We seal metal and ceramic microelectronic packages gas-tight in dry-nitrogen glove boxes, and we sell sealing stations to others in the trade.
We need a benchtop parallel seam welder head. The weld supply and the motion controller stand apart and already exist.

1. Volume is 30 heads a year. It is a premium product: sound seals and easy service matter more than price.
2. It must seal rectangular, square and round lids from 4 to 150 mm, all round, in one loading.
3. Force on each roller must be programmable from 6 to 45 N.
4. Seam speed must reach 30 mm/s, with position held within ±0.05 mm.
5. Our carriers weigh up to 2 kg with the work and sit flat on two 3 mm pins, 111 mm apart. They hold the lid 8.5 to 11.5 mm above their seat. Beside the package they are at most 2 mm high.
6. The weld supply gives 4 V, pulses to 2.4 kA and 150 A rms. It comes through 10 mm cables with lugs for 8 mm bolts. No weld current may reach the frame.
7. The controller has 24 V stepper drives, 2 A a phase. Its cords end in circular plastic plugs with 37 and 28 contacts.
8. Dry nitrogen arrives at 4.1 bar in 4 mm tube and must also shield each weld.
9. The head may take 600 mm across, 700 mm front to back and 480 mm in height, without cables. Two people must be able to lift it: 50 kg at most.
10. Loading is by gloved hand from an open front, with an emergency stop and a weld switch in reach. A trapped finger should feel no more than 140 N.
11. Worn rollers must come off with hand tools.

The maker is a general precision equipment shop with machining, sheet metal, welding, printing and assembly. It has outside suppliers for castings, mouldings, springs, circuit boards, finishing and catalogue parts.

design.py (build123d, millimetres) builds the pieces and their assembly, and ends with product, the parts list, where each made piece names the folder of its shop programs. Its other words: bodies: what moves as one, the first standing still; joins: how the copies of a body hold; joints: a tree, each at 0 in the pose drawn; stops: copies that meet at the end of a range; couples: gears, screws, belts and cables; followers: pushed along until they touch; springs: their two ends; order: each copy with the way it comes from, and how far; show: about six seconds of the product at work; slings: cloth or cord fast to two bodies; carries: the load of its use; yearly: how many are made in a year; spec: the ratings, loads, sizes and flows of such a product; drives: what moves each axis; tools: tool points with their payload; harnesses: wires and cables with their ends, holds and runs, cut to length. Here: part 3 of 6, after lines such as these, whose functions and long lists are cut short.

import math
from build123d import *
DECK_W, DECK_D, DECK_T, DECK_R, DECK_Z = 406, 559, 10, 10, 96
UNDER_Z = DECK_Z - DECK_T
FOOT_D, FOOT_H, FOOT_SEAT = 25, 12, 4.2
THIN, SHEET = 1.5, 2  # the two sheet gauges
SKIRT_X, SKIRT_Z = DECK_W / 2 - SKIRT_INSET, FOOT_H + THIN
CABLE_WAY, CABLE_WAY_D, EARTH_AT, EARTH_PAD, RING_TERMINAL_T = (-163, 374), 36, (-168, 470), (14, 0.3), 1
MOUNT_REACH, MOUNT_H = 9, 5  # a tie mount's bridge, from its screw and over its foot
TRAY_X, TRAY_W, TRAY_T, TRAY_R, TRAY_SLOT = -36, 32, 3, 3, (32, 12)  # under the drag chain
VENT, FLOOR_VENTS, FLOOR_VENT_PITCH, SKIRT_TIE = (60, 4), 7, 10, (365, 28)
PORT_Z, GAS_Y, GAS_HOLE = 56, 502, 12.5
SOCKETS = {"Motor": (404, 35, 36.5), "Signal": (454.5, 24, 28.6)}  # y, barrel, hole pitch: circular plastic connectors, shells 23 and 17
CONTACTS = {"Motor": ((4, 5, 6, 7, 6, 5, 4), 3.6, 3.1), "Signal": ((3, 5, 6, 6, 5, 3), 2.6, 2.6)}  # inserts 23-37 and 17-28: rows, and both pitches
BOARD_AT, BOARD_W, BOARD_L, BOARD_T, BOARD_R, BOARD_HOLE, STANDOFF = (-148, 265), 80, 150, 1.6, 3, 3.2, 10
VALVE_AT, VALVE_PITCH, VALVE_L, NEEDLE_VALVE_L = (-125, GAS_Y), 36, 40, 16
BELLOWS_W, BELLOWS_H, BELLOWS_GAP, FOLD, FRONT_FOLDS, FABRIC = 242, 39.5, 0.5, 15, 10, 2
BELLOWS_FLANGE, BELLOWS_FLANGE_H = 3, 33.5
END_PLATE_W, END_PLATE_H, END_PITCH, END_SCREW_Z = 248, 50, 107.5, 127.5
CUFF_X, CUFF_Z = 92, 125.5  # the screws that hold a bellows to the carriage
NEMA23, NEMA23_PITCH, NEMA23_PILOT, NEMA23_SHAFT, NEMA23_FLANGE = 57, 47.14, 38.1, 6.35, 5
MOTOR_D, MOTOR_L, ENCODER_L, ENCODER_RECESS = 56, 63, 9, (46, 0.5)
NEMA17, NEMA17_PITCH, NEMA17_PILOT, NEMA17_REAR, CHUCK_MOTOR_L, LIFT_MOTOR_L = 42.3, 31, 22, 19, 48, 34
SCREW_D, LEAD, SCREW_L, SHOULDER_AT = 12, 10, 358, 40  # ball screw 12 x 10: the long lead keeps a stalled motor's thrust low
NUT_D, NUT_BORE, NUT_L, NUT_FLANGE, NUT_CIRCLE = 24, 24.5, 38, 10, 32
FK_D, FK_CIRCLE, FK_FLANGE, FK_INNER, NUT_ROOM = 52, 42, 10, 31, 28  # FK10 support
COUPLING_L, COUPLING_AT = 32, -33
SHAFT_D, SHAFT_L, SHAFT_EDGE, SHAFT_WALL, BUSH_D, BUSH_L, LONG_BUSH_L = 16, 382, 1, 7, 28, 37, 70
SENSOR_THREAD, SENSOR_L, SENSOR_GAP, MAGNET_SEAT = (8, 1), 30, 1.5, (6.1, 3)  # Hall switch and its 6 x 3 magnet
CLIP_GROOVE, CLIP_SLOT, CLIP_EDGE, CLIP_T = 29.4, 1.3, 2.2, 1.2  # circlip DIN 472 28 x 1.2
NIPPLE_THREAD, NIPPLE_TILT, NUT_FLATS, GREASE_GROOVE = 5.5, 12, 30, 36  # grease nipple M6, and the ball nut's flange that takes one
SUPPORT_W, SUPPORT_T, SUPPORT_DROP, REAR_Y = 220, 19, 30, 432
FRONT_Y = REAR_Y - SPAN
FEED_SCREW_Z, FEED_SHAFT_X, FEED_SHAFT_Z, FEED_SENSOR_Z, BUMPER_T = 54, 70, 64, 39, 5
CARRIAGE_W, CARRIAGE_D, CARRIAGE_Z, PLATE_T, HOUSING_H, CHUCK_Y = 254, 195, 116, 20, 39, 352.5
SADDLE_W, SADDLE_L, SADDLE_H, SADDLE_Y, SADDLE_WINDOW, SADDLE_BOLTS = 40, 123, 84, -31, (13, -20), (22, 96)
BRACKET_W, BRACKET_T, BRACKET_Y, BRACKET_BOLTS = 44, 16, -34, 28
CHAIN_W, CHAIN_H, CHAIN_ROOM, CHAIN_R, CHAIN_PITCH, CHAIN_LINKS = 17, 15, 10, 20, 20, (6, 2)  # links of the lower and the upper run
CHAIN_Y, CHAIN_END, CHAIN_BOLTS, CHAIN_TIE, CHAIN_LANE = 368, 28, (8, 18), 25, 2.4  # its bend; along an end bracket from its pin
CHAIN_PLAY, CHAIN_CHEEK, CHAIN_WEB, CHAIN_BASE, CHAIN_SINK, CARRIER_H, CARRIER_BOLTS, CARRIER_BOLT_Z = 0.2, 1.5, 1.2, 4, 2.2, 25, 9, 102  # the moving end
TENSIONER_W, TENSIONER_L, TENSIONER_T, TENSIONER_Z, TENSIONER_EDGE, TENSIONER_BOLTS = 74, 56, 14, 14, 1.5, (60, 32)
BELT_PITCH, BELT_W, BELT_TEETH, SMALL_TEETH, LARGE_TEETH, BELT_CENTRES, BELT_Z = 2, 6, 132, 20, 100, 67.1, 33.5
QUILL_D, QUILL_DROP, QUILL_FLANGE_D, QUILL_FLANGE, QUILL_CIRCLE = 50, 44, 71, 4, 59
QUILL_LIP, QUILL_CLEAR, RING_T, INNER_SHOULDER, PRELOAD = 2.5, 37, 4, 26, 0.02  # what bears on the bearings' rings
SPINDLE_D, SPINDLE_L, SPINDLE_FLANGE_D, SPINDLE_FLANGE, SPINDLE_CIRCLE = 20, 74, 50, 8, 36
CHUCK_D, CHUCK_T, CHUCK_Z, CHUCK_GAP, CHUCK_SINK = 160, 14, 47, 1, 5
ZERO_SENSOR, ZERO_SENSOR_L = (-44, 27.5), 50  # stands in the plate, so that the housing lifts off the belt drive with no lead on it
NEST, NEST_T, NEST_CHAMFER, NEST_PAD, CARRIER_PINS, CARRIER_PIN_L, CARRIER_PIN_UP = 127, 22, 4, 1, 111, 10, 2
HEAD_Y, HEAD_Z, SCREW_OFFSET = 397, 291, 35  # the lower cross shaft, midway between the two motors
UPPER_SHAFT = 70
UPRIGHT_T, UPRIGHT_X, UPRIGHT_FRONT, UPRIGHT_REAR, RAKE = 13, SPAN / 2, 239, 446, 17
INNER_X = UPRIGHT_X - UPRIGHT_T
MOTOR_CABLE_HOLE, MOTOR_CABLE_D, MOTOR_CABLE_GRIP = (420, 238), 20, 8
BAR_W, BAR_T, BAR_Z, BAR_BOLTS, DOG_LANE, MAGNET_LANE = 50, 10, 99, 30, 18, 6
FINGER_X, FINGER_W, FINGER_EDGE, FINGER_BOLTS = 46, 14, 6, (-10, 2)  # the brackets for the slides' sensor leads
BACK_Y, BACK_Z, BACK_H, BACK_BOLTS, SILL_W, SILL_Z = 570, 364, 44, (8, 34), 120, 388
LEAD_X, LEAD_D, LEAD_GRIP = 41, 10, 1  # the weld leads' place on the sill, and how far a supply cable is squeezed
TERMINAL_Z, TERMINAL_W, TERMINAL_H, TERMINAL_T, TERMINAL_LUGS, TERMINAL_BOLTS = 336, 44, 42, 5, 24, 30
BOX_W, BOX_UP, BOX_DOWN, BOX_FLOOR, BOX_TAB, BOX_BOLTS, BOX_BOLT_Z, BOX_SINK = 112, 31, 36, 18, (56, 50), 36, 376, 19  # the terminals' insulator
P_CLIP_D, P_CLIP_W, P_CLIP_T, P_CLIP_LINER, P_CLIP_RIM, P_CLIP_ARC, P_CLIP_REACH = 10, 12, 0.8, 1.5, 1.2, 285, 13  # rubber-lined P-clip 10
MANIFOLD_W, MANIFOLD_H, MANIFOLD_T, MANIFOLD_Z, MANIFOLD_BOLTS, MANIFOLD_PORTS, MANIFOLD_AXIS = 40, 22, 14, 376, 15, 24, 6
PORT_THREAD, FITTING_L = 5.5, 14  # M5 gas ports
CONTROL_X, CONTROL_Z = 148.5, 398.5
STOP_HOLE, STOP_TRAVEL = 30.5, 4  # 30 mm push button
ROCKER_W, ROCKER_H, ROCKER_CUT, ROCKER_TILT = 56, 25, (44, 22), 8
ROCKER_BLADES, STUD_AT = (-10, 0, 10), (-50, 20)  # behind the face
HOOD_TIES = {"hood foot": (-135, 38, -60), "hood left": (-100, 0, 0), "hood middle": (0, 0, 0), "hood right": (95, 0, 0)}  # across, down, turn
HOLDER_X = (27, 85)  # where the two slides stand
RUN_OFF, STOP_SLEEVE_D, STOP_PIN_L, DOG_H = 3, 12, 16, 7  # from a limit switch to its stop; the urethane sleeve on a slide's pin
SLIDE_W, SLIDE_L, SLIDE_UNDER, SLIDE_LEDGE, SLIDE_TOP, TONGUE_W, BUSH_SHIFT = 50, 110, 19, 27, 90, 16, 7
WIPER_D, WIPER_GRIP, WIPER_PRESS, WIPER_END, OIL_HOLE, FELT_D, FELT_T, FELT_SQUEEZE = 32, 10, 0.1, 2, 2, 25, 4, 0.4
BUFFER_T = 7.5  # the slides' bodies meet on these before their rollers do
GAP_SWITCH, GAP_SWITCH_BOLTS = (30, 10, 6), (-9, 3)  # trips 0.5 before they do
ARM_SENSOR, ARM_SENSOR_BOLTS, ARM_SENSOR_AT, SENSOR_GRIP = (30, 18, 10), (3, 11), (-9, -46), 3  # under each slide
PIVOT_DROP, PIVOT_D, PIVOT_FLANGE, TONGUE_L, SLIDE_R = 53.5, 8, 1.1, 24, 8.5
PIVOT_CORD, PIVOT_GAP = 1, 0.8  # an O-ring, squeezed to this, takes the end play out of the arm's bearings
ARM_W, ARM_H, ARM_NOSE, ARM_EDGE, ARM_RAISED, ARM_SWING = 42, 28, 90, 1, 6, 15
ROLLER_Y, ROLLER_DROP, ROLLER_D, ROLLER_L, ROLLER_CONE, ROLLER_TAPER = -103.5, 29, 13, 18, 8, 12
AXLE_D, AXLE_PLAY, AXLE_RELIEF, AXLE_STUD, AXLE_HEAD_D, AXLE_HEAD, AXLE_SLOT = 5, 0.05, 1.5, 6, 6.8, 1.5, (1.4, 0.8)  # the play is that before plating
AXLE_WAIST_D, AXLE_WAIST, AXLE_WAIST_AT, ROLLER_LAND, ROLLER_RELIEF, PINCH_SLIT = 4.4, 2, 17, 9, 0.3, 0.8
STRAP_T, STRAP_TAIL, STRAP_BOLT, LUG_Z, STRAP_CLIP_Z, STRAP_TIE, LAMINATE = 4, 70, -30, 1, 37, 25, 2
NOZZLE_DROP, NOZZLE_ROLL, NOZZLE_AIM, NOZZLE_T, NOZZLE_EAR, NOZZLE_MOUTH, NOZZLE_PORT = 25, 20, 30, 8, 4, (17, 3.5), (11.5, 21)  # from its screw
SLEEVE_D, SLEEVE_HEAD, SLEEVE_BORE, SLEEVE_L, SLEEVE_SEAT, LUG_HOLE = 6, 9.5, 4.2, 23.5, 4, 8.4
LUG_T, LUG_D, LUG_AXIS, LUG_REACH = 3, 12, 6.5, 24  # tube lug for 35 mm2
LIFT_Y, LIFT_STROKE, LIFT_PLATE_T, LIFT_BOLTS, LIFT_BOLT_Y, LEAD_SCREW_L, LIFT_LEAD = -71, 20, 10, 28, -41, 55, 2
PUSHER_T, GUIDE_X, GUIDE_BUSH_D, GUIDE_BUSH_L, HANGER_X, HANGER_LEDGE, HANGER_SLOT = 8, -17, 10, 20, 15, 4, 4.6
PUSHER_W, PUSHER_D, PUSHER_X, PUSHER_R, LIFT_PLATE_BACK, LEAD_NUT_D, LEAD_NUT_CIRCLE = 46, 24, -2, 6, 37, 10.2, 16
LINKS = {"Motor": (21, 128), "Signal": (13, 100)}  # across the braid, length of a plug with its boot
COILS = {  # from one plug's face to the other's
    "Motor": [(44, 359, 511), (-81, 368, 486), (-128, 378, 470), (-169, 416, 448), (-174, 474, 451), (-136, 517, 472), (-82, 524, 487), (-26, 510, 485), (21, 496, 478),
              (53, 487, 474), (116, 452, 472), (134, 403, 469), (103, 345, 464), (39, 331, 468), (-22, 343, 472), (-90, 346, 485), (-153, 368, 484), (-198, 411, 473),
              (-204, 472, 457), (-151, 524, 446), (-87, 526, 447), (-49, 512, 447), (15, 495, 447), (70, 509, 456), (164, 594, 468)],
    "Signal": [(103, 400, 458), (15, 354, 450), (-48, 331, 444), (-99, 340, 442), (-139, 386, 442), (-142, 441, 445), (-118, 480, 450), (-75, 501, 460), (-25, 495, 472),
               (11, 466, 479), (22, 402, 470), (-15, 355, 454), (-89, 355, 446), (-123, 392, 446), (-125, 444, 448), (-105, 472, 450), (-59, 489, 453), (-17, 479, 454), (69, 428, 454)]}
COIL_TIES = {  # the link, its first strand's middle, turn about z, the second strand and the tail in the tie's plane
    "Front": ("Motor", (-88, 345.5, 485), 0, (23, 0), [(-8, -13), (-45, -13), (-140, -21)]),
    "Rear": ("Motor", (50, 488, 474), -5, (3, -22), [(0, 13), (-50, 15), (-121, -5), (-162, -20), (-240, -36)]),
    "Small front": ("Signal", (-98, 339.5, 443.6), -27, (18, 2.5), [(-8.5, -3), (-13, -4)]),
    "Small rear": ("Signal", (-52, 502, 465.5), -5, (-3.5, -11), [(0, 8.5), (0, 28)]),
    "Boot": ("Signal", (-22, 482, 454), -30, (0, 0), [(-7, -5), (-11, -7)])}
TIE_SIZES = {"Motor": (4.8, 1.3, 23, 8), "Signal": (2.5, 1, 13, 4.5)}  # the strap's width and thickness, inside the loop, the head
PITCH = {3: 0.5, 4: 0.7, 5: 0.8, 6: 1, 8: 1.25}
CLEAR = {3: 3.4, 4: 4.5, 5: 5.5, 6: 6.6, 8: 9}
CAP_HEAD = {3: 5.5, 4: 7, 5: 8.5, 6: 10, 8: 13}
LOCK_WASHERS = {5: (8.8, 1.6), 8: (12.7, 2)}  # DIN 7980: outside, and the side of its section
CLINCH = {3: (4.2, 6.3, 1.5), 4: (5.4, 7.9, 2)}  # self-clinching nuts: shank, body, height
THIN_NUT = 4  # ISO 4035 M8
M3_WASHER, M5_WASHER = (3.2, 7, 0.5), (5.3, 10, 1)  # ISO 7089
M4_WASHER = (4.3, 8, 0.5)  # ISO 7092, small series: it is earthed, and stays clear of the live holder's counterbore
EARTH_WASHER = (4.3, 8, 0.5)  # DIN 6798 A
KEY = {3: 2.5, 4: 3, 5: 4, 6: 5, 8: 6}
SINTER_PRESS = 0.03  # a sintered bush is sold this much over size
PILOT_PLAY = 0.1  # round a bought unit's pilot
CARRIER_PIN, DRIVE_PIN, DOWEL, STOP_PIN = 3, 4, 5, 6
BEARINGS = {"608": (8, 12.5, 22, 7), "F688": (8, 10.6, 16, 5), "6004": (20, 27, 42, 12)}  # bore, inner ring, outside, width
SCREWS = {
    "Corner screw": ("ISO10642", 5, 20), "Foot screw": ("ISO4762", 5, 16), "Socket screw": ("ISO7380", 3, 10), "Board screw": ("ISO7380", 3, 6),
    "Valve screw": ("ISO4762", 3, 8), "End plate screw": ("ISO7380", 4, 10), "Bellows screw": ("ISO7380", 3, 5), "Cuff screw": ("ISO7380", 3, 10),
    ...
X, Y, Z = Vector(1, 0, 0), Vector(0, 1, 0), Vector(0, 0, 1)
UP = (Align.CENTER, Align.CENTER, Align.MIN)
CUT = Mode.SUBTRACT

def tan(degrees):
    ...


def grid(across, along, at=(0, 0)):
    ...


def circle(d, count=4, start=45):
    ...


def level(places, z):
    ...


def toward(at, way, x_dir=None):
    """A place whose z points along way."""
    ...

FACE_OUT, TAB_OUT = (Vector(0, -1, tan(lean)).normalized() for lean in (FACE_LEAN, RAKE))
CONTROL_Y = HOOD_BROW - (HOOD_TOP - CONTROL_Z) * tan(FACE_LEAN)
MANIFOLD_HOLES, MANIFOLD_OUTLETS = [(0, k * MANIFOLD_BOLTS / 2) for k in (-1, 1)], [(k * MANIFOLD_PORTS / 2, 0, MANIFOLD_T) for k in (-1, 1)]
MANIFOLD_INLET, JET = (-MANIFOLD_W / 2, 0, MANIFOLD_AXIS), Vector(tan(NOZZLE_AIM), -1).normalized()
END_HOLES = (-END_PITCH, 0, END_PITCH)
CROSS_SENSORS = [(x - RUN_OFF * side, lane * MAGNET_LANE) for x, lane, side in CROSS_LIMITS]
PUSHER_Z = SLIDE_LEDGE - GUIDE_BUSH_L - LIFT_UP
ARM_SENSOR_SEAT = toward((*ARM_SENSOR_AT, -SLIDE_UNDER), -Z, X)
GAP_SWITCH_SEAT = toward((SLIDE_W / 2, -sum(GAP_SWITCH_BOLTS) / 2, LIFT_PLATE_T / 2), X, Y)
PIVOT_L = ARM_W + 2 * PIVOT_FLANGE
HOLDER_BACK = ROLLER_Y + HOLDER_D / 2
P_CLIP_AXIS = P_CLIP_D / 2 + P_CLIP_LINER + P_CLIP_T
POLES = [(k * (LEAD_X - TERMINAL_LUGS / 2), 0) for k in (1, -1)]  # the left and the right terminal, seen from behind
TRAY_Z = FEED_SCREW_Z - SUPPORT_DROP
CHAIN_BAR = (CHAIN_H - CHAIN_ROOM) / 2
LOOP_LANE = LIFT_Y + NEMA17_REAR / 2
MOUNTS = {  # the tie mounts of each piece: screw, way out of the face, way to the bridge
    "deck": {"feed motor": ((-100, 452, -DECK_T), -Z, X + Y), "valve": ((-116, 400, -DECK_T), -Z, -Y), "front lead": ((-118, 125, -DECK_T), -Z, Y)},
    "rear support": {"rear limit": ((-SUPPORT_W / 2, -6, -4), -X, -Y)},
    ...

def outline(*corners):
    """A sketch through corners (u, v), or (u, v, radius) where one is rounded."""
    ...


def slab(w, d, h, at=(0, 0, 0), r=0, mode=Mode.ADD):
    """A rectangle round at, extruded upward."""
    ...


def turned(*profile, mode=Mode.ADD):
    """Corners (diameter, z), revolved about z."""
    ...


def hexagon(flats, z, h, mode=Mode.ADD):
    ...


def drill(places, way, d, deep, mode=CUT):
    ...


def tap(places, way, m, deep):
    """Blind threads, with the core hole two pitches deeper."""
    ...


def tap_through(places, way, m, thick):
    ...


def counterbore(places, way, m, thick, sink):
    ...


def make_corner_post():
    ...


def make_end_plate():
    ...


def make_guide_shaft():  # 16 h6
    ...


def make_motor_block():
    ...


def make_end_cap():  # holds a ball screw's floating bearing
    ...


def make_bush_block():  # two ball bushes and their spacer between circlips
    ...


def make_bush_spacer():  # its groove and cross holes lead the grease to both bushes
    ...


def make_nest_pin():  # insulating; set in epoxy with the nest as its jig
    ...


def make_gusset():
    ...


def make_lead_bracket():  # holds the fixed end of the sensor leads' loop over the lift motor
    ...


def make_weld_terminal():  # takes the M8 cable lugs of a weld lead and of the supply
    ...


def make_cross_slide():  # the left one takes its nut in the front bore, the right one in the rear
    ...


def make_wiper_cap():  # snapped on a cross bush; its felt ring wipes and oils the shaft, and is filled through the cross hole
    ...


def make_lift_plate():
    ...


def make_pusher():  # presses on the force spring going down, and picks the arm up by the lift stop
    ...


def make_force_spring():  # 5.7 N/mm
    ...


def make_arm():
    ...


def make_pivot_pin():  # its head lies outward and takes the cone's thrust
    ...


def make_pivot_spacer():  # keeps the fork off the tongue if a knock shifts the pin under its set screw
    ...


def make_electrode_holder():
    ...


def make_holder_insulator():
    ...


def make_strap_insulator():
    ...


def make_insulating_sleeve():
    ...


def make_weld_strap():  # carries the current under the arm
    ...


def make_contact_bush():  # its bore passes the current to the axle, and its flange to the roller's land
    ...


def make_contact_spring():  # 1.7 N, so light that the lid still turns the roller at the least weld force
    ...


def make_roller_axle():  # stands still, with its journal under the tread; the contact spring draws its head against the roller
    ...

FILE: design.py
def make_roller():
    with BuildPart() as roller:
        turned((AXLE_D, 0), (ROLLER_LAND, 0), (ROLLER_D, ROLLER_RELIEF), (ROLLER_D, ROLLER_L - ROLLER_CONE), (ROLLER_D - 2 * ROLLER_CONE * tan(ROLLER_TAPER), ROLLER_L), (AXLE_D, ROLLER_L))
        drill([(0, 0, ROLLER_L)], -Z, AXLE_HEAD_D + 2 * PILOT_PLAY, AXLE_HEAD)  # sinks the axle's head
    return roller.part


def make_purge_nozzle():  # rides behind its holder and is aimed at the weld
    half, core, mouth, (port, rear) = NOZZLE_T / 2, 5 - PITCH[5], Vector(NOZZLE_MOUTH), NOZZLE_PORT
    lip, spout = mouth + Z.cross(JET) * half, (mouth.X - port) / JET.X
    knee = mouth.Y - spout * JET.Y
    with BuildPart() as nozzle:
        extrude(outline((-half, 0), (mouth.X - mouth.Y / tan(NOZZLE_AIM), 0), (lip.X, lip.Y), (port + half, knee + half * tan(NOZZLE_AIM / 2), 6), (port + half, rear),
                        (port - half, rear), (port - half, NOZZLE_EAR, 3.5), (-half, NOZZLE_EAR)), half, both=True)
        tap([NOZZLE_PORT], -Y, 5, PORT_THREAD)
        drill([NOZZLE_PORT], -Y, core, rear - knee + 1)
        drill([mouth], -JET, core, spout + 1)
        drill([(0, 0)], Y, CLEAR[3], NOZZLE_EAR)
    return nozzle.part


# ---------------------------------------------------------------- standard parts
def tube(bore, outside, length):
    with BuildPart() as ring:
        Cylinder(outside / 2, length, align=UP)
        if bore:
            Hole(bore / 2)
    return ring.part


def make_screw(standard, m, length):
    shank = [(0, -length), (0.8 * m, -length), (m, 0.1 * m - length)]
    head, key = {
        "ISO4762": ([(m, 0), (CAP_HEAD[m], 0), (CAP_HEAD[m], 0.9 * m), (0.9 * CAP_HEAD[m], m), (0, m)], KEY[m]),
        "ISO7380": ([(m, 0), (1.9 * m, 0), (1.9 * m, 0.08 * m), (1.5 * m, 0.55 * m, 0.6 * m), (0, 0.55 * m)], 0.62 * m),
        "ISO10642": ([(m, -0.62 * m), (2.24 * m, 0), (0, 0)], 0.62 * m),
        "ISO4026": ([(m, 0), (0, 0)], 0.5 * m)}[standard]
    with BuildPart() as screw:
        turned(*shank, *head)
        hexagon(key, head[-1][1], -0.45 * m, CUT)
    return screw.part


def make_nut(m, flats, h):
    with BuildPart() as nut:
        hexagon(flats, 0, h)
        turned((m, 0), (flats, 0), (1.2 * flats, 0.06 * flats), (1.2 * flats, h - 0.06 * flats), (flats, h), (m, h), mode=Mode.INTERSECT)
    return nut.part


def make_lock_nut():
    with BuildPart() as nut:
        add(make_nut(3, 5.5, 2.4))
        turned((3, 2.4), (5.2, 2.4), (5.2, 4, 0.4), (3, 4))
    return nut.part


def make_clinch_nut(m):
    shank, body, h = CLINCH[m]
    with BuildPart() as nut:
        turned((m, -0.9), (shank, -0.9), (shank, 0), (body, 0), (body, h), (m, h))
    return nut.part


def make_lock_washer(m):
    """Pressed flat."""
    outside, side = LOCK_WASHERS[m]
    with BuildPart() as washer:
        add(tube(outside - 2 * side, outside, side))
        with Locations(Pos(outside / 2, 0, side / 2) * Rot(30, 0, 0)):
            Box(outside / 2, 0.3, 4 * side, mode=CUT)
    return washer.part


def make_earth_washer():
    """Pressed flat."""
    with BuildPart() as washer:
        add(tube(*EARTH_WASHER))
        with PolarLocations(EARTH_WASHER[1] / 2, 11):
            Box(2, 0.3, 2, mode=CUT)
    return washer.part


def make_pivot_ring():
    with BuildPart() as ring:
        Torus((PIVOT_D + PIVOT_CORD) / 2, PIVOT_CORD / 2)
    return ring.part


def make_dowel(d, length):
    with BuildPart() as pin:
        Cylinder(d / 2, length, align=UP)
        chamfer(pin.edges().filter_by(GeomType.CIRCLE), d / 10)
    return pin.part


def make_bearing(number):
    """The inner and the outer ring; a number with F has a flange."""
    bore, ring, outside, wide = BEARINGS[number]
    with BuildPart() as outer:
        Cylinder(outside / 2, wide, align=UP)
        if number.startswith("F"):
            Cylinder(outside / 2 + 1, PIVOT_FLANGE, align=UP)
        Hole((ring + 0.1) / 2)
    return tube(bore, ring, wide), outer.part


def make_ball_bush(length, span):
    with BuildPart() as bush:
        Cylinder(BUSH_D / 2, length, align=UP)
        chamfer(bush.edges().filter_by(GeomType.CIRCLE), 0.5)
        for z in ((length - span) / 2, (length + span) / 2 - 1.6):
            turned((27, z), (BUSH_D, z), (BUSH_D, z + 1.6), (27, z + 1.6), mode=CUT)
        Hole(SHAFT_D / 2 + 0.02)
    return bush.part


def make_bore_circlip():
    with BuildPart() as clip:
        with BuildSketch():
            Circle(CLIP_GROOVE / 2)
            with Locations((0, -0.6)):
                Circle(CLIP_GROOVE / 2 - 2.3, mode=CUT)
            with Locations((-4.7, -11), (4.7, -11)):
                Circle(2.2)
                Circle(1, mode=CUT)
            Rectangle(5.4, CLIP_GROOVE, align=(Align.CENTER, Align.MAX), mode=CUT)
        extrude(amount=CLIP_T)
    return clip.part


def make_grease_nipple():
    with BuildPart() as nipple:
        with BuildSketch():
            RegularPolygon(3.5, 6, major_radius=False, rotation=30)
        extrude(amount=3)
        turned((0, -NIPPLE_THREAD), (4.8, -NIPPLE_THREAD), (6, 0.6 - NIPPLE_THREAD), (6, 3), (4.9, 4.4), (4.9, 5.8), (6.5, 6.8), (6.5, 7.9), (3.2, 10.5), (0, 10.5))
        drill([(0, 0, -NIPPLE_THREAD)], Z, 2.5, NIPPLE_THREAD + 3)
        drill([(0, 0, 10.5)], -Z, 2, 0.5)
        with Locations((0, 0, 9.6)):
            Sphere(0.9)
    return nipple.part


def make_angle_nipple():
    """Its head points along x."""
    with BuildPart() as head:
        turned((0, 0), (6, 0), (6, 4.5), (4.9, 5.9), (4.9, 7.3), (6.5, 8.3), (6.5, 9.4), (3.2, 12), (0, 12))
        drill([(0, 0, 12)], -Z, 2, 0.5)
        with Locations((0, 0, 11.1)):
            Sphere(0.9)
    with BuildPart() as nipple:
        with BuildSketch():
            RegularPolygon(4.5, 6, major_radius=False, rotation=30)
        extrude(amount=12.5)
        turned((0, -NIPPLE_THREAD), (4.8, -NIPPLE_THREAD), (6, 0.6 - NIPPLE_THREAD), (6, 0), (0, 0))
        add(toward((0, 0, 8), X) * head.part)
        drill([(0, 0, -NIPPLE_THREAD)], Z, 2.5, NIPPLE_THREAD + 8)
    return nipple.part


def make_weld_stud():
    with BuildPart() as stud:
        turned((0, 0), (5.5, 0), (5.5, 1), (3.5, 1), (3.5, 2), (4, 2), (4, 9.6), (3.2, 10), (0, 10))
    return stud.part


def make_foot():
    with BuildPart() as foot:
        turned((5.3, 0), (FOOT_D, 0), (21, -FOOT_H, 2), (11, -FOOT_H), (11, -FOOT_SEAT), (5.3, -FOOT_SEAT))
    return foot.part


def make_standoff():
    with BuildPart() as post:
        hexagon(5.5, 0, STANDOFF)
        drill([(0, 0)], -Z, 3, 6, Mode.ADD)
        drill([(0, 0, STANDOFF)], -Z, 3, 7)
    return post.part


def make_spindle_nut():
    with BuildPart() as nut:
        turned((SPINDLE_D, 0), (27, 0), (27, 0.5), (32, 1.5), (32, 10), (SPINDLE_D, 10))
        with PolarLocations(16, 4):
            Box(4, 4, 10, align=UP, mode=CUT)
    return nut.part


def make_bearing_nut():
    with BuildPart() as nut:
        slab(16, 16, 8, r=2)
        Hole(5)
        drill([(8, 0, 4)], -X, 1.5, 1.5)  # the socket of its brass-tipped set screw
    return nut.part


def make_guide_screw():
    length = GUIDE_BUSH_L + LIFT_STROKE
    with BuildPart() as screw:
        turned((0, -9.5), (5, -9.5), (5, 0), (5.97, 0), (5.97, length), (10, length), (10, length + 4.5), (0, length + 4.5))
        hexagon(3, length + 4.5, -2.5, CUT)
    return screw.part


# ---------------------------------------------------------------- bought drive parts
def make_axis_motor():
    with BuildPart() as motor:
        slab(NEMA23, NEMA23, -NEMA23_FLANGE, r=4)
        turned((0, 1.6), (NEMA23_PILOT, 1.6), (NEMA23_PILOT, 0), (MOTOR_D, 0), (MOTOR_D, -48), (MOTOR_D - 2, -48.5), (MOTOR_D - 2, -50), (MOTOR_D - 1, -50.5),
               (MOTOR_D - 1, -MOTOR_L), (0, -MOTOR_L))
        drill(grid(NEMA23_PITCH, NEMA23_PITCH), -Z, 5.1, NEMA23_FLANGE)
        drill([(0, 0, 1.6)], -Z, NEMA23_SHAFT + 0.1, 12)
    return motor.part


def make_encoder_cap():
    with BuildPart() as cap:
        turned((0, 0), (MOTOR_D, 0), (MOTOR_D, -ENCODER_L, 2), (0, -ENCODER_L))
        slab(16, 30, 20, (-MOTOR_D / 2, 0, -ENCODER_L), 2)  # shroud of the encoder's plug
        drill([(0, 0)], Z, MOTOR_D - 1, 20)
        drill([(0, 0, -ENCODER_L)], Z, *ENCODER_RECESS)
        slab(11, 22.6, 6, (-MOTOR_D / 2 - 8, 0, 3 - ENCODER_L), mode=CUT)
    return cap.part


def make_motor_shaft(d, length, flat=0.0):
    with BuildPart() as shaft:
        turned((0, -7), (d, -7), (d, length - 0.5), (d - 1, length), (0, length))
        if flat:
            slab(2 * flat, d, 15, (d / 2, 0, length - 15), mode=CUT)
    return shaft.part

def make_nema17(length, shaft):
    with BuildPart() as motor:
        slab(NEMA17, NEMA17, -length)
        chamfer(motor.edges().filter_by(Axis.Z), 4.5)
        turned((50, -8), (62, -8), (62, 9 - length), (50, 9 - length), mode=CUT)  # the laminations between the end caps
        Cylinder(NEMA17_PILOT / 2, 2, align=UP)
        drill([(0, 0, 2)], -Z, shaft + 0.1, 9.2)
        drill(grid(NEMA17_PITCH, NEMA17_PITCH), -Z, 3, 4.5)
        drill(level(circle(NEMA17_REAR, 2, 90), -length), Z, 3, 4.5)
        slab(16, 12, 5, (0, NEMA17 / 2, 3 - length), mode=CUT)  # socket for the leads' plug
    return motor.part


def make_coupling():
    waves = [(d, 11 + 1.25 * k) for k, d in enumerate([17, 23] * 4 + [17])]
    with BuildPart() as coupling:
        turned((NEMA23_SHAFT, 0), (25, 0), (25, 11), *waves, (25, 21), (25, COUPLING_L), (8, COUPLING_L), (8, 21), (14, 21), (14, 11), (NEMA23_SHAFT, 11))
        drill([(3, 8, z) for z in (5.5, COUPLING_L - 5.5)], X, 5.5, 10)  # its clamp screws
    return coupling.part


def make_ball_screw():
    with BuildPart() as screw:
        turned((0, -51), (7, -51), (8, -50.5), (8, -36), (10, -36), (10, 0), (SCREW_D, 0), (SCREW_D, SCREW_L), (8, SCREW_L), (8, SCREW_L + 7), (7.6, SCREW_L + 7),
               (7.6, SCREW_L + 7.9), (8, SCREW_L + 7.9), (8, SCREW_L + 9.5), (7, SCREW_L + 10), (0, SCREW_L + 10))
    return screw.part


def make_ball_nut():
    with BuildPart() as nut:
        turned((SCREW_D + 0.04, -NUT_FLANGE), (40, -NUT_FLANGE), (40, 0), (NUT_D, 0), (NUT_D, NUT_L - 0.8), (NUT_D - 1.6, NUT_L), (SCREW_D + 0.04, NUT_L))
        Box(40, NUT_FLATS, 2 * NUT_L, mode=Mode.INTERSECT)
        drill([(0, NUT_FLATS / 2, -NUT_FLANGE / 2)], -Y, 6, NIPPLE_THREAD + 2)  # grease port
        drill([(0, NUT_FLATS / 2, -NUT_FLANGE / 2)], -Y, 3, NUT_FLATS / 2)
        drill(circle(NUT_CIRCLE) + circle(NUT_CIRCLE, 2, 0), -Z, CLEAR[4], NUT_FLANGE)
    return nut.part


def make_fixed_support():
    with BuildPart() as housing:
        turned((17.1, 0), (FK_D, 0), (FK_D, FK_FLANGE), (34, FK_FLANGE), (34, 27), (17.1, 27))
        Box(42, 42, 60, mode=Mode.INTERSECT)
        drill(circle(FK_CIRCLE), Z, CLEAR[4], FK_FLANGE)
    return housing.part


def make_circlip():
    with BuildPart() as clip:
        turned((7.6, 0), (11, 0), (11, 0.8), (7.6, 0.8))
        slab(6, 1.5, 0.8, (5, 0, 0), mode=CUT)
    return clip.part


def make_lead_nut():
    with BuildPart() as nut:
        turned((8.1, -10), (LEAD_NUT_D, -10), (LEAD_NUT_D, 0), (22, 0), (22, 3.5), (LEAD_NUT_D, 3.5), (LEAD_NUT_D, 5), (8.1, 5))
        drill(circle(LEAD_NUT_CIRCLE), Z, 3.5, 3.5)
    return nut.part


def pitch_radius(teeth):
    return teeth * BELT_PITCH / (2 * math.pi)


def pulley_rim(teeth):
    """Teeth and flanges of a GT2 pulley about the belt's middle plane."""
    tip = pitch_radius(teeth) - 0.254
    with BuildSketch() as wheel:
        Circle(tip)
        with PolarLocations(tip - 0.1, teeth):
            Circle(0.65, mode=CUT)
    extrude(wheel.sketch, 3.5, both=True)
    drill([(0, 0, -4.5), (0, 0, 3.5)], Z, round(2 * tip + 4), 1, Mode.ADD)


def make_motor_pulley():
    with BuildPart() as pulley:
        pulley_rim(SMALL_TEETH)
        drill([(0, 0, -4.5)], -Z, 16, 7, Mode.ADD)
        Hole(2.5)
        tap_through([(0, 0, -8)], X, 3, 8)
    return pulley.part


def make_spindle_pulley():  # a stock pulley; its supplier turns the hub, bores it and drills the pin's hole
    top, hub = CHUCK_Z - SPINDLE_FLANGE - BELT_Z, PLATE_T + QUILL_FLANGE - BELT_Z
    with BuildPart() as pulley:
        pulley_rim(LARGE_TEETH)
        turned((0, hub), (INNER_SHOULDER, hub), (INNER_SHOULDER, 0), (46, 0), (46, top), (0, top))
        Hole(SPINDLE_D / 2 + 0.01)
        drill([(SPINDLE_CIRCLE / 2, 0, top)], -Z, 4, 9)
    return pulley.part


def make_belt():
    """Round the spindle's pulley at the origin and the motor's at +x."""
    large, small = pitch_radius(LARGE_TEETH), pitch_radius(SMALL_TEETH)
    lean = math.asin((large - small) / BELT_CENTRES)

    def loop(out):
        a = ((large + out) * math.sin(lean), (large + out) * math.cos(lean))
        b = (BELT_CENTRES + (small + out) * math.sin(lean), (small + out) * math.cos(lean))
        with BuildLine() as line:
            RadiusArc((-large - out, 0), a, large + out)
            Line(a, b)
            ThreePointArc(b, (BELT_CENTRES + small + out, 0), (b[0], -b[1]))
            Line((b[0], -b[1]), (a[0], -a[1]))
            RadiusArc((a[0], -a[1]), (-large - out, 0), large + out)
        return line.wire()

    path = loop(0)
    start = path.param_at_point((-large, 0))
    inner = loop(-0.35)
    teeth = [inner.closest_points(path @ ((start + k / BELT_TEETH) % 1))[0] for k in range(BELT_TEETH)]
    with BuildPart() as belt:
        with BuildSketch():
            add(Face(loop(0.376), [loop(-0.254)]))
            with Locations(*teeth):
                Circle(0.555)
        extrude(amount=BELT_W / 2, both=True)
    return belt.part


def make_bellows(length, folds):
    """From the end plate at y = 0 to the carriage."""
    step = (length - 2 * BELLOWS_FLANGE) / (2 * folds - 1)

    def pleats(inset):
        dents = [(BELLOWS_FLANGE + n * step, inset + FOLD * (n % 2)) for n in range(2 * folds)]
        with BuildPart() as block:
            extrude(outline(*[(d - BELLOWS_W / 2, y) for y, d in dents], *[(BELLOWS_W / 2 - d, y) for y, d in dents[::-1]]), BELLOWS_H, Z)
            extrude(Plane.YZ * outline((dents[0][0], 0), (dents[-1][0], 0), *[(y, BELLOWS_H - d) for y, d in dents[::-1]]), BELLOWS_W, both=True, mode=Mode.INTERSECT)
        return block.part

    outer, inner = pleats(0), pleats(FABRIC)
    with BuildPart() as bellows:
        add(outer)
        add(inner, mode=CUT)
        slab(BELLOWS_W, BELLOWS_FLANGE, BELLOWS_H, (0, BELLOWS_FLANGE / 2, 0))
        slab(BELLOWS_W, BELLOWS_FLANGE, BELLOWS_FLANGE_H, (0, length - BELLOWS_FLANGE / 2, 0))
        slab(BELLOWS_W - 2 * (FOLD + FABRIC + 1), length, BELLOWS_H - FOLD - FABRIC - 1, (0, length / 2, 0), mode=CUT)
        tap_through([(x, 0, END_SCREW_Z - DECK_Z - BELLOWS_GAP) for x in END_HOLES], Y, 3, BELLOWS_FLANGE)
        drill([(x, length, CUFF_Z - DECK_Z - BELLOWS_GAP) for x in (-CUFF_X, CUFF_X)], -Y, CLEAR[3], BELLOWS_FLANGE)
    return bellows.part


# ---------------------------------------------------------------- bought electrical and gas parts
def make_hall_switch(length):
    with BuildPart() as sensor:
        turned((0, 0), (7, 0), (8, 0.5), (8, length - 2), (5, length), (0, length))
    return sensor.part


def make_flat_sensor(size, bolts):
    """Screwed down on z = 0; it senses along z."""
    with BuildPart() as sensor:
        slab(*size, r=1)
        counterbore([(u, 0, size[2]) for u in bolts], -Z, 3, size[2], size[2] - SENSOR_GRIP)
    return sensor.part


def make_stop_bezel():
    with BuildPart() as bezel:
        turned((0, -12), (30, -12), (30, 0), (39, 0), (39, 4), (36, 5), (36, 13, 2), (31, 14), (31, 18), (26.2, 18), (26.2, 2), (0, 2))
        drill(level(circle(41, 12, 0), 0.8), Z, 4, 6)
    return bezel.part


def make_stop_button():
    with BuildPart() as button:
        turned((0, 2 + STOP_TRAVEL), (26, 2 + STOP_TRAVEL), (26, 28, 2.5), (0, 28))
    return button.part


def make_stop_contacts():
    with BuildPart() as block:
        turned((0, -16), (38, -16), (38, -SHEET), (30, -SHEET), (30, -12), (0, -12))
        slab(36, 28, -26, (0, 0, -16), 2)
    return block.part


def make_rocker_housing():
    w, h = ROCKER_CUT
    with BuildPart() as housing:
        slab(ROCKER_W, ROCKER_H, 3, r=1.5)
        chamfer(housing.edges().group_by(Axis.Z)[-1], 1)
        slab(w - 0.2, h - 0.2, -26)
        for k in (-1, 1):  # its snap wings
            extrude(Plane.XZ * outline((k * (w / 2 - 1), -SHEET), (k * (w / 2 + 0.5), -SHEET), (k * (w / 2 - 1), -12)), 4, both=True)
        for x in ROCKER_BLADES:
            slab(0.8, 6.3, -9, (x, 0, -26))
        slab(37, 19.2, -12, (0, 0, 3), mode=CUT)
    return housing.part


def make_rocker():
    with BuildPart() as rocker:
        extrude(Plane.XZ * outline((-16, -5), (16, -5), (17.5, 7, 1), (0, 5.5, 40), (-17.5, 7, 1)), 9.5, both=True)
    return rocker.part


def contact_places(name):
    rows, across, down = CONTACTS[name]
    return [(across * (i - (count - 1) / 2), down * (k - (len(rows) - 1) / 2)) for k, count in enumerate(rows) for i in range(count)]


def make_socket(name):
    """Mounted from inside; the skirt's outer face is z = 0."""
    _, barrel, pitch = SOCKETS[name]
    tip = 4 + barrel / 4
    with BuildPart() as socket:
        turned((0, -16), (barrel - 2, -16), (barrel - 2, -THIN), (barrel, -THIN), (barrel, tip - 1), (barrel - 1.5, tip), (barrel - 4.5, tip), (barrel - 4.5, 0),
               (barrel - 7, 0), (barrel - 7, tip - 3), (0, tip - 3))
        slab(pitch + 8, pitch + 8, -3, (0, 0, -THIN), 4)
        drill(grid(pitch, pitch), -Z, CLEAR[3], 5)
        drill(level(contact_places(name), tip), -Z, CONTACTS[name][1] / 2, 7)
    return socket.part


def make_plug(name):
    """From the end of its boot at z = 0 to the mouth of its coupling ring."""
    barrel, (cable, length) = SOCKETS[name][1], LINKS[name]
    nut, ring = length - 20 - barrel, length - 15
    with BuildPart() as plug:
        turned((0, 0), (cable + 1, 0), (barrel - 6, nut), (barrel, nut, 1), (barrel, nut + 9), (barrel - 3, nut + 9), (barrel - 3, nut + 11), (barrel + 5, nut + 16, 3),
               (barrel + 5, ring), (barrel + 8, ring, 1), (barrel + 8, length), (barrel + 0.3, length), (barrel + 0.3, ring + 4), (barrel - 4.7, ring + 4),
               (barrel - 4.7, length), (barrel - 6.8, length), (barrel - 6.8, ring + 4), (0, ring + 4))
        drill(level(circle(barrel + 7.5, 12), length), -Z, 3, 12, Mode.ADD)
    return plug.part


def make_link_cable(name):
    coil = [Vector(p) for p in COILS[name]]
    with BuildPart() as cable:
        with BuildLine() as path:
            Spline(*coil[1:-1], tangents=[(coil[1] - coil[0]).normalized(), (coil[-1] - coil[-2]).normalized()])
        with BuildSketch(Plane(origin=coil[1], z_dir=coil[1] - coil[0])):
            Circle(LINKS[name][0] / 2)
        sweep(path=path.line)
    return cable.part


def make_coil_tie(name):
    link, _, _, other, tail = COIL_TIES[name]
    (width, thick, loop, head), other = TIE_SIZES[link], Vector(other)

    def round_strands(across):
        with BuildSketch(Plane.YZ) as band, Locations(other / 2):
            SlotOverall(other.length + across, across, rotation=math.degrees(math.atan2(other.Y, other.X)))
        return band.sketch

    with BuildPart() as tie:
        extrude(round_strands(loop + 2 * thick), width / 2, both=True)
        with BuildSketch(Plane.YZ), Locations(tail[0]):
            RectangleRounded(head, 0.75 * head, head / 8)
        extrude(amount=head / 2, both=True)
        with BuildSketch(Plane.YZ):
            with BuildLine():
                Spline(*tail)
            trace(line_width=thick)
        extrude(amount=width / 2, both=True)
        extrude(round_strands(loop), head / 2, both=True, mode=CUT)
    return tie.part


def tie_web(pin, root):
    """The web of an end bracket to which the wires are tied, from so far over its last pin."""
    up = math.copysign(1, root)
    slab(CHAIN_WEB, 5, -root - 3 * up, pin + (0, CHAIN_TIE, root))
    slab(CHAIN_WEB, 3, 1.5 * up, pin + (0, CHAIN_TIE, 2 * up), mode=CUT)


def make_drag_chain():
    """About the middle of its bend. Both runs go toward +y, and the lower one ends in the fixed bracket."""
    lower, upper = ([(n * CHAIN_PITCH, k * CHAIN_R) for n in range(1, links + 1)] for k, links in zip((-1, 1), CHAIN_LINKS))
    pins = [Vector(p) for p in (*upper[::-1], *circle(2 * CHAIN_R, 6, 90)[:4], *lower)]
    links = [toward((a + b) / 2, Z, b - a) for a, b in zip(pins, pins[1:])]
    bracket = Vector(0, pins[-1].X + CHAIN_END / 2, -CHAIN_R - CHAIN_H / 2)
    with BuildPart() as chain:
        slab(CHAIN_W, CHAIN_END, CHAIN_H, bracket)
        slab(CHAIN_ROOM, CHAIN_END, CHAIN_H, bracket + Z * CHAIN_BAR, mode=CUT)
        drill([(0, pins[-1].X + y, bracket.Z) for y in CHAIN_BOLTS], Z, CLEAR[3], CHAIN_BAR)
        tie_web(Vector(0, pins[-1].X, -CHAIN_R), -CHAIN_ROOM / 2)
        for k in (-1, 1):
            side = Plane.YZ.offset(k * CHAIN_W / 2)
            with BuildSketch(side), Locations(*links):
                SlotCenterToCenter(CHAIN_PITCH, CHAIN_H)
            extrude(amount=k * (CHAIN_ROOM - CHAIN_W) / 2)
            for inward, gap in ((1, 0), (-1, CHAIN_WEB + 2 * CHAIN_PLAY)):  # cross bars; the wires are pressed in between the outer ones' halves
                with BuildSketch(side), Locations(*links), Locations((0, inward * (CHAIN_H - CHAIN_BAR) / 2)):
                    Rectangle(0.4 * CHAIN_PITCH, CHAIN_BAR)
                extrude(amount=k * (gap - CHAIN_W) / 2)
            with BuildSketch(side), Locations(*pins):
                Circle(0.4 * CHAIN_H)
                Circle(0.15 * CHAIN_H, mode=CUT)
            extrude(amount=-k * 0.8, mode=CUT)
    return chain.part


def make_chain_bracket():
    """The moving end, about the last pin; its cheeks lie outside the last link."""
    inside, under = CHAIN_W + 2 * CHAIN_PLAY, CHAIN_H / 2 + CHAIN_PLAY
    with BuildPart() as bracket:
        extrude(Plane.YZ * outline((-under, -under, 6), (CHAIN_END, -under, 2), (CHAIN_END, under + CHAIN_BASE), (-under, under + CHAIN_BASE)), inside / 2 + CHAIN_CHEEK, both=True)
        Box(inside, 2 * CHAIN_END, 2 * under, mode=CUT)
        tie_web(Vector(), under)
        drill([(0, y, under) for y in CHAIN_BOLTS], Z, CLEAR[3], CHAIN_BASE)
        drill([(0, y, under) for y in CHAIN_BOLTS], Z, M3_WASHER[1] + 2 * CHAIN_PLAY, CHAIN_SINK)
    return bracket.part


def make_cable_bush():
    with BuildPart() as bush:
        waist, rim, nose = MOTOR_CABLE_D, MOTOR_CABLE_D + 4, -UPRIGHT_T - 3
        turned((MOTOR_CABLE_GRIP, 2, 1), (rim, 2, 1), (rim, 0), (waist, 0), (waist, -UPRIGHT_T), (waist + 1.5, -UPRIGHT_T), (waist - 1, nose), (waist - 4, nose), (MOTOR_CABLE_GRIP, 1 - UPRIGHT_T))
    return bush.part


def make_cable_lug():
    """As crimped. Its palm lies on z = 0 and the lead leaves toward +x."""
    with BuildPart() as lug:
        slab(19, 14, LUG_T, (1.5, 0, 0), 3)
        drill([(LUG_REACH, 0, LUG_AXIS)], -X, LUG_D, 15, Mode.ADD)
        drill([(0, 0)], Z, LUG_HOLE, LUG_T)
    return lug.part


def make_p_clip_band():
    """Screwed shut on z = 0; the lead runs along y."""
    with BuildPart() as band:
        with BuildSketch():
            SlotCenterPoint((P_CLIP_REACH / 2, 0), (P_CLIP_REACH, 0), P_CLIP_W)
            split(bisect_by=Plane.YZ)
        extrude(amount=2 * P_CLIP_T)
        for radius, mode in ((P_CLIP_AXIS, Mode.ADD), (P_CLIP_AXIS - P_CLIP_T, CUT)):
            drill([(0, -P_CLIP_W / 2, P_CLIP_AXIS)], Y, 2 * radius, P_CLIP_W, mode)
        drill([(P_CLIP_REACH, 0)], Z, M5_WASHER[0], 2 * P_CLIP_T)
    return band.part


def make_p_clip_liner():
    half, rim, bore = P_CLIP_W / 2, P_CLIP_W / 2 + P_CLIP_RIM, P_CLIP_T + P_CLIP_LINER
    side = [(half, P_CLIP_T), (half, 0), (rim, 0), (rim, bore, 0.5)]
    with BuildPart() as liner:
        revolve(Plane.YZ * outline(*[(k * y, *rest) for k in (1, -1) for y, *rest in side[::k]]), Axis((0, 0, P_CLIP_AXIS), Y), P_CLIP_ARC)
    return liner.part


def make_tie_mount():
    """Its screw at the origin; the cable runs along x over the bridge."""
    with BuildPart() as mount:
        slab(MOUNT_REACH + 8, 9, 2, (MOUNT_REACH / 2, 0, 0), 1)
        slab(8, 5, MOUNT_H, (MOUNT_REACH, 0, 0))
        slab(4, 9, 1.5, (MOUNT_REACH, 0, 2), mode=CUT)
        drill([(0, 0)], Z, CLEAR[3], 2)
    return mount.part


def make_tie_base():
    """Self-adhesive; the cable runs along x over the bridge."""
    with BuildPart() as base:
        slab(19, 19, 2, r=2)
        slab(8, 5, MOUNT_H)
        slab(4, 9, 1.5, (0, 0, 2), mode=CUT)
    return base.part


def make_gas_inlet():
    with BuildPart() as inlet:
        hexagon(17, 0, 5)
        turned((0, -16), (10, -16), (10, -10), (12, -10), (12, 5), (15, 5), (14, 10), (8, 17), (0, 17))
        Hole(1.5)
    return inlet.part


def make_gas_valve():
    """Hangs from z = 0, inlet toward -x."""
    inlet = (-VALVE_L / 2, 0, PORT_Z - UNDER_Z)
    with BuildPart() as valve:
        slab(20, VALVE_PITCH + 8, -2, r=3)
        slab(20, 24, -38, r=2)
        drill([(0, k * VALVE_PITCH / 2) for k in (-1, 1)], -Z, CLEAR[3], 2)
        drill([inlet], X, 10, VALVE_L, Mode.ADD)
        drill([inlet], X, 2.5, VALVE_L)
    return valve.part


def make_hose_fitting():
    with BuildPart() as fitting:
        hexagon(8, 0, 3)
        turned((0, -4), (5, -4), (5, 3), (7.8, 3), (7.8, FITTING_L - 2), (6, FITTING_L - 2), (6, FITTING_L - 1), (7.5, FITTING_L - 1), (7.5, FITTING_L), (0, FITTING_L))
        Hole(1.25)
    return fitting.part


def make_needle_valve():
    """Its stud toward -z and its knob toward +x."""
    with BuildPart() as valve:
        hexagon(8, 0, 3)
        turned((0, -4), (5, -4), (5, 3), (7.8, 3), (7.8, NEEDLE_VALVE_L), (0, NEEDLE_VALVE_L))
        for x, d, length in ((0, 6, 9), (9, 7, 2), (11, 3, 4), (15, 7, 4)):  # bonnet, lock nut, needle, knob
            drill([(x, 0, NEEDLE_VALVE_L / 2)], X, d, length, Mode.ADD)
        Hole(1.25)
    return valve.part


# ---------------------------------------------------------------- where the modules stand
HEAD = Pos(0, HEAD_Y, HEAD_Z)
CARRIAGE = Pos(0, CHUCK_Y, CARRIAGE_Z)
ENDS = [Pos(0, 0, 0), Pos(0, DECK_D, 0) * Rot(0, 0, 180)]  # the deck's front and rear edge
DRIVES = [toward((0, REAR_Y, FEED_SCREW_Z), -Y, X)] + [toward((-UPRIGHT_X, HEAD_Y + k * SCREW_OFFSET, HEAD_Z), X, Z) for k in (-1, 1)]  # feed, left, right
SHAFTS = [toward((k * FEED_SHAFT_X, REAR_Y, FEED_SHAFT_Z), -Y) for k in (-1, 1)] + [toward((-UPRIGHT_X, HEAD_Y, HEAD_Z + z), X) for z in (0, UPPER_SHAFT)]
SADDLES = [CARRIAGE * Pos(k * FEED_SHAFT_X, SADDLE_Y, 0) * Rot(0, 0, turn) for k, turn in ((-1, 180), (1, 0))]
TENSIONER = CARRIAGE * Pos(0, -BELT_CENTRES, TENSIONER_Z)
CHUCK_MOTOR = TENSIONER * Rot(0, 0, 90)
SLIDES = [HEAD * Pos(x, 0, 0) for x in HOLDER_X]
SIDES = list(zip((-1, 1), SLIDES))
NUTS = [toward((0, CHUCK_Y + BRACKET_Y - BRACKET_T / 2, FEED_SCREW_Z), Y, Z)] + [s * toward((k * SLIDE_W / 2, k * SCREW_OFFSET, 0), X * -k, Z) for k, s in SIDES]
WIPERS = [s * toward((k * (BUSH_SHIFT + LONG_BUSH_L / 2), 0, z), X * k, Y + Z) for k, s in SIDES for z in (0, UPPER_SHAFT)]
LIFTS = [s * Pos(0, LIFT_Y, SLIDE_LEDGE) for s in SLIDES]
LIFT_MOTORS = [p * Pos(0, 0, LIFT_PLATE_T) * Rot(0, 180, 0) for p in LIFTS]
PUSHERS = [s * Pos(0, LIFT_Y, PUSHER_Z) for s in SLIDES]
PIVOTS = [s * Pos(0, 0, -PIVOT_DROP) for s in SLIDES]
PIVOT_PINS = [p * toward((k * PIVOT_L / 2, 0, 0), X * -k) for k, p in zip((-1, 1), PIVOTS)]
ARMS = [p * Rot(-ARM_RAISED, 0, 0) for p in PIVOTS]
ROLLERS = [a * toward((0, ROLLER_Y, -ROLLER_DROP), way, Z) for a, way in zip(ARMS, (X, -X))]
BOX = toward((0, BACK_Y + UPRIGHT_T, TERMINAL_Z), Y, -X)
TERMINALS = [BOX * Pos(x, y, BOX_FLOOR) for x, y in POLES]
TERMINAL_FACE = BACK_Y + UPRIGHT_T + BOX_FLOOR + TERMINAL_T
LUGS = [a * toward((0, STRAP_TAIL, LUG_Z), Y, Z) for a in ARMS] + [toward((k * LEAD_X, TERMINAL_FACE, TERMINAL_Z), Y, Z) for k in (-1, 1)]
SUPPLY_LUGS = [toward((k * (LEAD_X - TERMINAL_LUGS), TERMINAL_FACE, TERMINAL_Z), Y, -Z) for k in (-1, 1)]
P_CLIPS = [*[a * toward((0, STRAP_TAIL, STRAP_CLIP_Z), Y, X * k) for k, a in zip((-1, 1), ARMS)], *[toward((k * LEAD_X, BACK_Y + UPRIGHT_T / 2, SILL_Z), Z, X * -k) for k in (-1, 1)]]
STOP = toward((CONTROL_X, CONTROL_Y, CONTROL_Z), FACE_OUT, X)
SWITCH = toward((-CONTROL_X, CONTROL_Y, CONTROL_Z), FACE_OUT, X)
MANIFOLD = toward((0, BACK_Y, MANIFOLD_Z), -Y, X)
NEEDLE_VALVE = MANIFOLD * toward(MANIFOLD_INLET, -X, Z)
NOZZLES = [a * Pos(0, HOLDER_BACK, -NOZZLE_DROP) * Rot(0, roll, 0) for a, roll in zip(ARMS, (NOZZLE_ROLL, 180 - NOZZLE_ROLL))]
FITTINGS = [n * toward(NOZZLE_PORT, Y, X) for n in NOZZLES] + [MANIFOLD * Pos(port) for port in MANIFOLD_OUTLETS]
FLAT_SENSORS = [*[(s * ARM_SENSOR_SEAT, ARM_SENSOR_BOLTS) for s in SLIDES], (LIFTS[0] * GAP_SWITCH_SEAT, GAP_SWITCH_BOLTS)]
EARTH = toward((*EARTH_AT, UNDER_Z + EARTH_PAD[1]), -Z, X)
ZERO_SWITCH = CARRIAGE * toward((*ZERO_SENSOR, CHUCK_Z - SENSOR_GAP), -Z)
SENSORS = [  # each face, and how far behind it the lock nut starts
    *[(toward((-FEED_SHAFT_X, y - k * (SUPPORT_T + BUMPER_T - SENSOR_GAP), FEED_SENSOR_Z), Y * k), SUPPORT_T + BUMPER_T - SENSOR_GAP) for y, k in ((REAR_Y, 1), (FRONT_Y, -1))],
    *[(HEAD * Pos(x, y, SLIDE_TOP + SENSOR_GAP), BAR_Z + BAR_T - SLIDE_TOP - SENSOR_GAP) for x, y in CROSS_SENSORS]]
PLUGS = {name: [toward(way[1], Vector(way[0]) - Vector(way[1])) for way in (coil, coil[::-1])] for name, coil in COILS.items()}
TIES = {name: Pos(at) * Rot(0, 0, turn) for name, (_, at, turn, _, _) in COIL_TIES.items()}
TRAY = Pos(TRAY_X, FRONT_Y, TRAY_Z)
HOSTS = {"deck": Pos(0, 0, DECK_Z), "rear support": Pos(0, REAR_Y, FEED_SCREW_Z), "front support": Pos(0, FRONT_Y, FEED_SCREW_Z),
         "upright": HEAD * Pos(-UPRIGHT_X, 0, 0), "bar": HEAD * Pos(0, 0, BAR_Z), "back plate": Pos(0, BACK_Y + UPRIGHT_T / 2, BACK_Z)}
TIE_MOUNTS = {name: host * toward(*m) for piece, host in HOSTS.items() for name, m in MOUNTS[piece].items()}
TIE_MOUNTS |= {name: host * toward(*m) for piece, hosts in (("slide", SLIDES), ("lift plate", LIFTS)) for host, (name, m) in zip(hosts, MOUNTS[piece].items())}
TIE_MOUNTS |= {f"{hand} motor": s * toward((0, LOOP_LANE, SLIDE_LEDGE + LIFT_PLATE_T + LIFT_MOTOR_L), Z, X * k) for hand, (k, s) in zip(("left", "right"), SIDES)}
FINGERS = [HOSTS["bar"] * Pos(k * FINGER_X, 0, BAR_T) for k in (-1, 1)]
BEHIND_FACE = toward((0, CONTROL_Y, CONTROL_Z), -FACE_OUT, X) * Pos(0, 0, SHEET)
TIE_BASES = {name: BEHIND_FACE * Pos(u, v) * Rot(0, 0, turn) for name, (u, v, turn) in HOOD_TIES.items()} | {"skirt": toward((THIN - SKIRT_X, *SKIRT_TIE), X, Y)}
CABLE_BUSH = toward((-INNER_X, *MOTOR_CABLE_HOLE), X)
SPINDLE_SEATS = [CARRIAGE * toward((0, 0, PLATE_T + QUILL_FLANGE), -Z), CARRIAGE * Pos(0, 0, PLATE_T - QUILL_DROP)]

if __name__ == "__main__":
    screw = {name: make_screw(*size) for name, size in SCREWS.items()}
    post, foot, end_plate, standoff, gusset = make_corner_post(), make_foot(), make_end_plate(), make_standoff(), make_gusset()
    shaft, motor_block, end_cap, bush_block = make_guide_shaft(), make_motor_block(), make_end_cap(), make_bush_block()
    motor, encoder_cap, motor_shaft, coupling = make_axis_motor(), make_encoder_cap(), make_motor_shaft(NEMA23_SHAFT, 21), make_coupling()
    ball_screw, ball_nut, fixed_support, fixed_rings, circlip = make_ball_screw(), make_ball_nut(), make_fixed_support(), tube(10, 17, FK_INNER), make_circlip()
    feed_bush, cross_bush, bumper = make_ball_bush(BUSH_L, 26.5), make_ball_bush(LONG_BUSH_L, 53), tube(SHAFT_D + 1, 36, BUMPER_T)
    (end_inner, end_outer), (pivot_inner, pivot_outer), (spindle_inner, spindle_outer) = map(make_bearing, BEARINGS)
    slide, lift_plate, pusher, spring, arm, pivot_pin = make_cross_slide(), make_lift_plate(), make_pusher(), make_force_spring(), make_arm(), make_pivot_pin()
    lift_motor, lead_screw, lead_nut, guide_screw = make_nema17(LIFT_MOTOR_L, 8), make_motor_shaft(8, LEAD_SCREW_L), make_lead_nut(), make_guide_screw()
    holder, holder_insulator, strap_insulator, sleeve = make_electrode_holder(), make_holder_insulator(), make_strap_insulator(), make_insulating_sleeve()
    strap, contact_bush, axle, roller, terminal = make_weld_strap(), make_contact_bush(), make_roller_axle(), make_roller(), make_weld_terminal()

    hall_switch, magnet, nest_pin, guide_bush = make_hall_switch(SENSOR_L), tube(0, 6, 3), make_nest_pin(), tube(6.02, GUIDE_BUSH_D + SINTER_PRESS, GUIDE_BUSH_L)
    holder_washer, pivot_washer, chain_washer, slide_buffer = tube(*M4_WASHER), tube(*M5_WASHER), tube(*M3_WASHER), tube(BUSH_D + 1, 36, BUFFER_T)
    contact_spring, pivot_spacer, pivot_ring, earth_washer = make_contact_spring(), make_pivot_spacer(), make_pivot_ring(), make_earth_washer()
    nut3, nut4, nut8, nut8_thin, bearing_nut = make_lock_nut(), make_nut(4, 7, 3.2), make_nut(8, 13, 6.8), make_nut(8, 13, THIN_NUT), make_bearing_nut()
    carrier_pin, frame_dowel, stop_pin = make_dowel(CARRIER_PIN, CARRIER_PIN_L), make_dowel(DOWEL, 20), make_dowel(STOP_PIN, STOP_PIN_L)
    bush_spacer, bore_circlip, grease_nipple, tie_base = make_bush_spacer(), make_bore_circlip(), make_grease_nipple(), make_tie_base()
    motor_plug, signal_plug, tie_mount, cable_lug = make_plug("Motor"), make_plug("Signal"), make_tie_mount(), make_cable_lug()
    motor_washer, lug_washer, carrier_nut, guard_nut = *map(make_lock_washer, LOCK_WASHERS), *map(make_clinch_nut, CLINCH)
    lead_bracket, clip_band, clip_liner, clip_washer = make_lead_bracket(), make_p_clip_band(), make_p_clip_liner(), tube(*M5_WASHER)
    wiper_cap, felt_ring = make_wiper_cap(), tube(SHAFT_D - FELT_SQUEEZE, FELT_D, FELT_T)
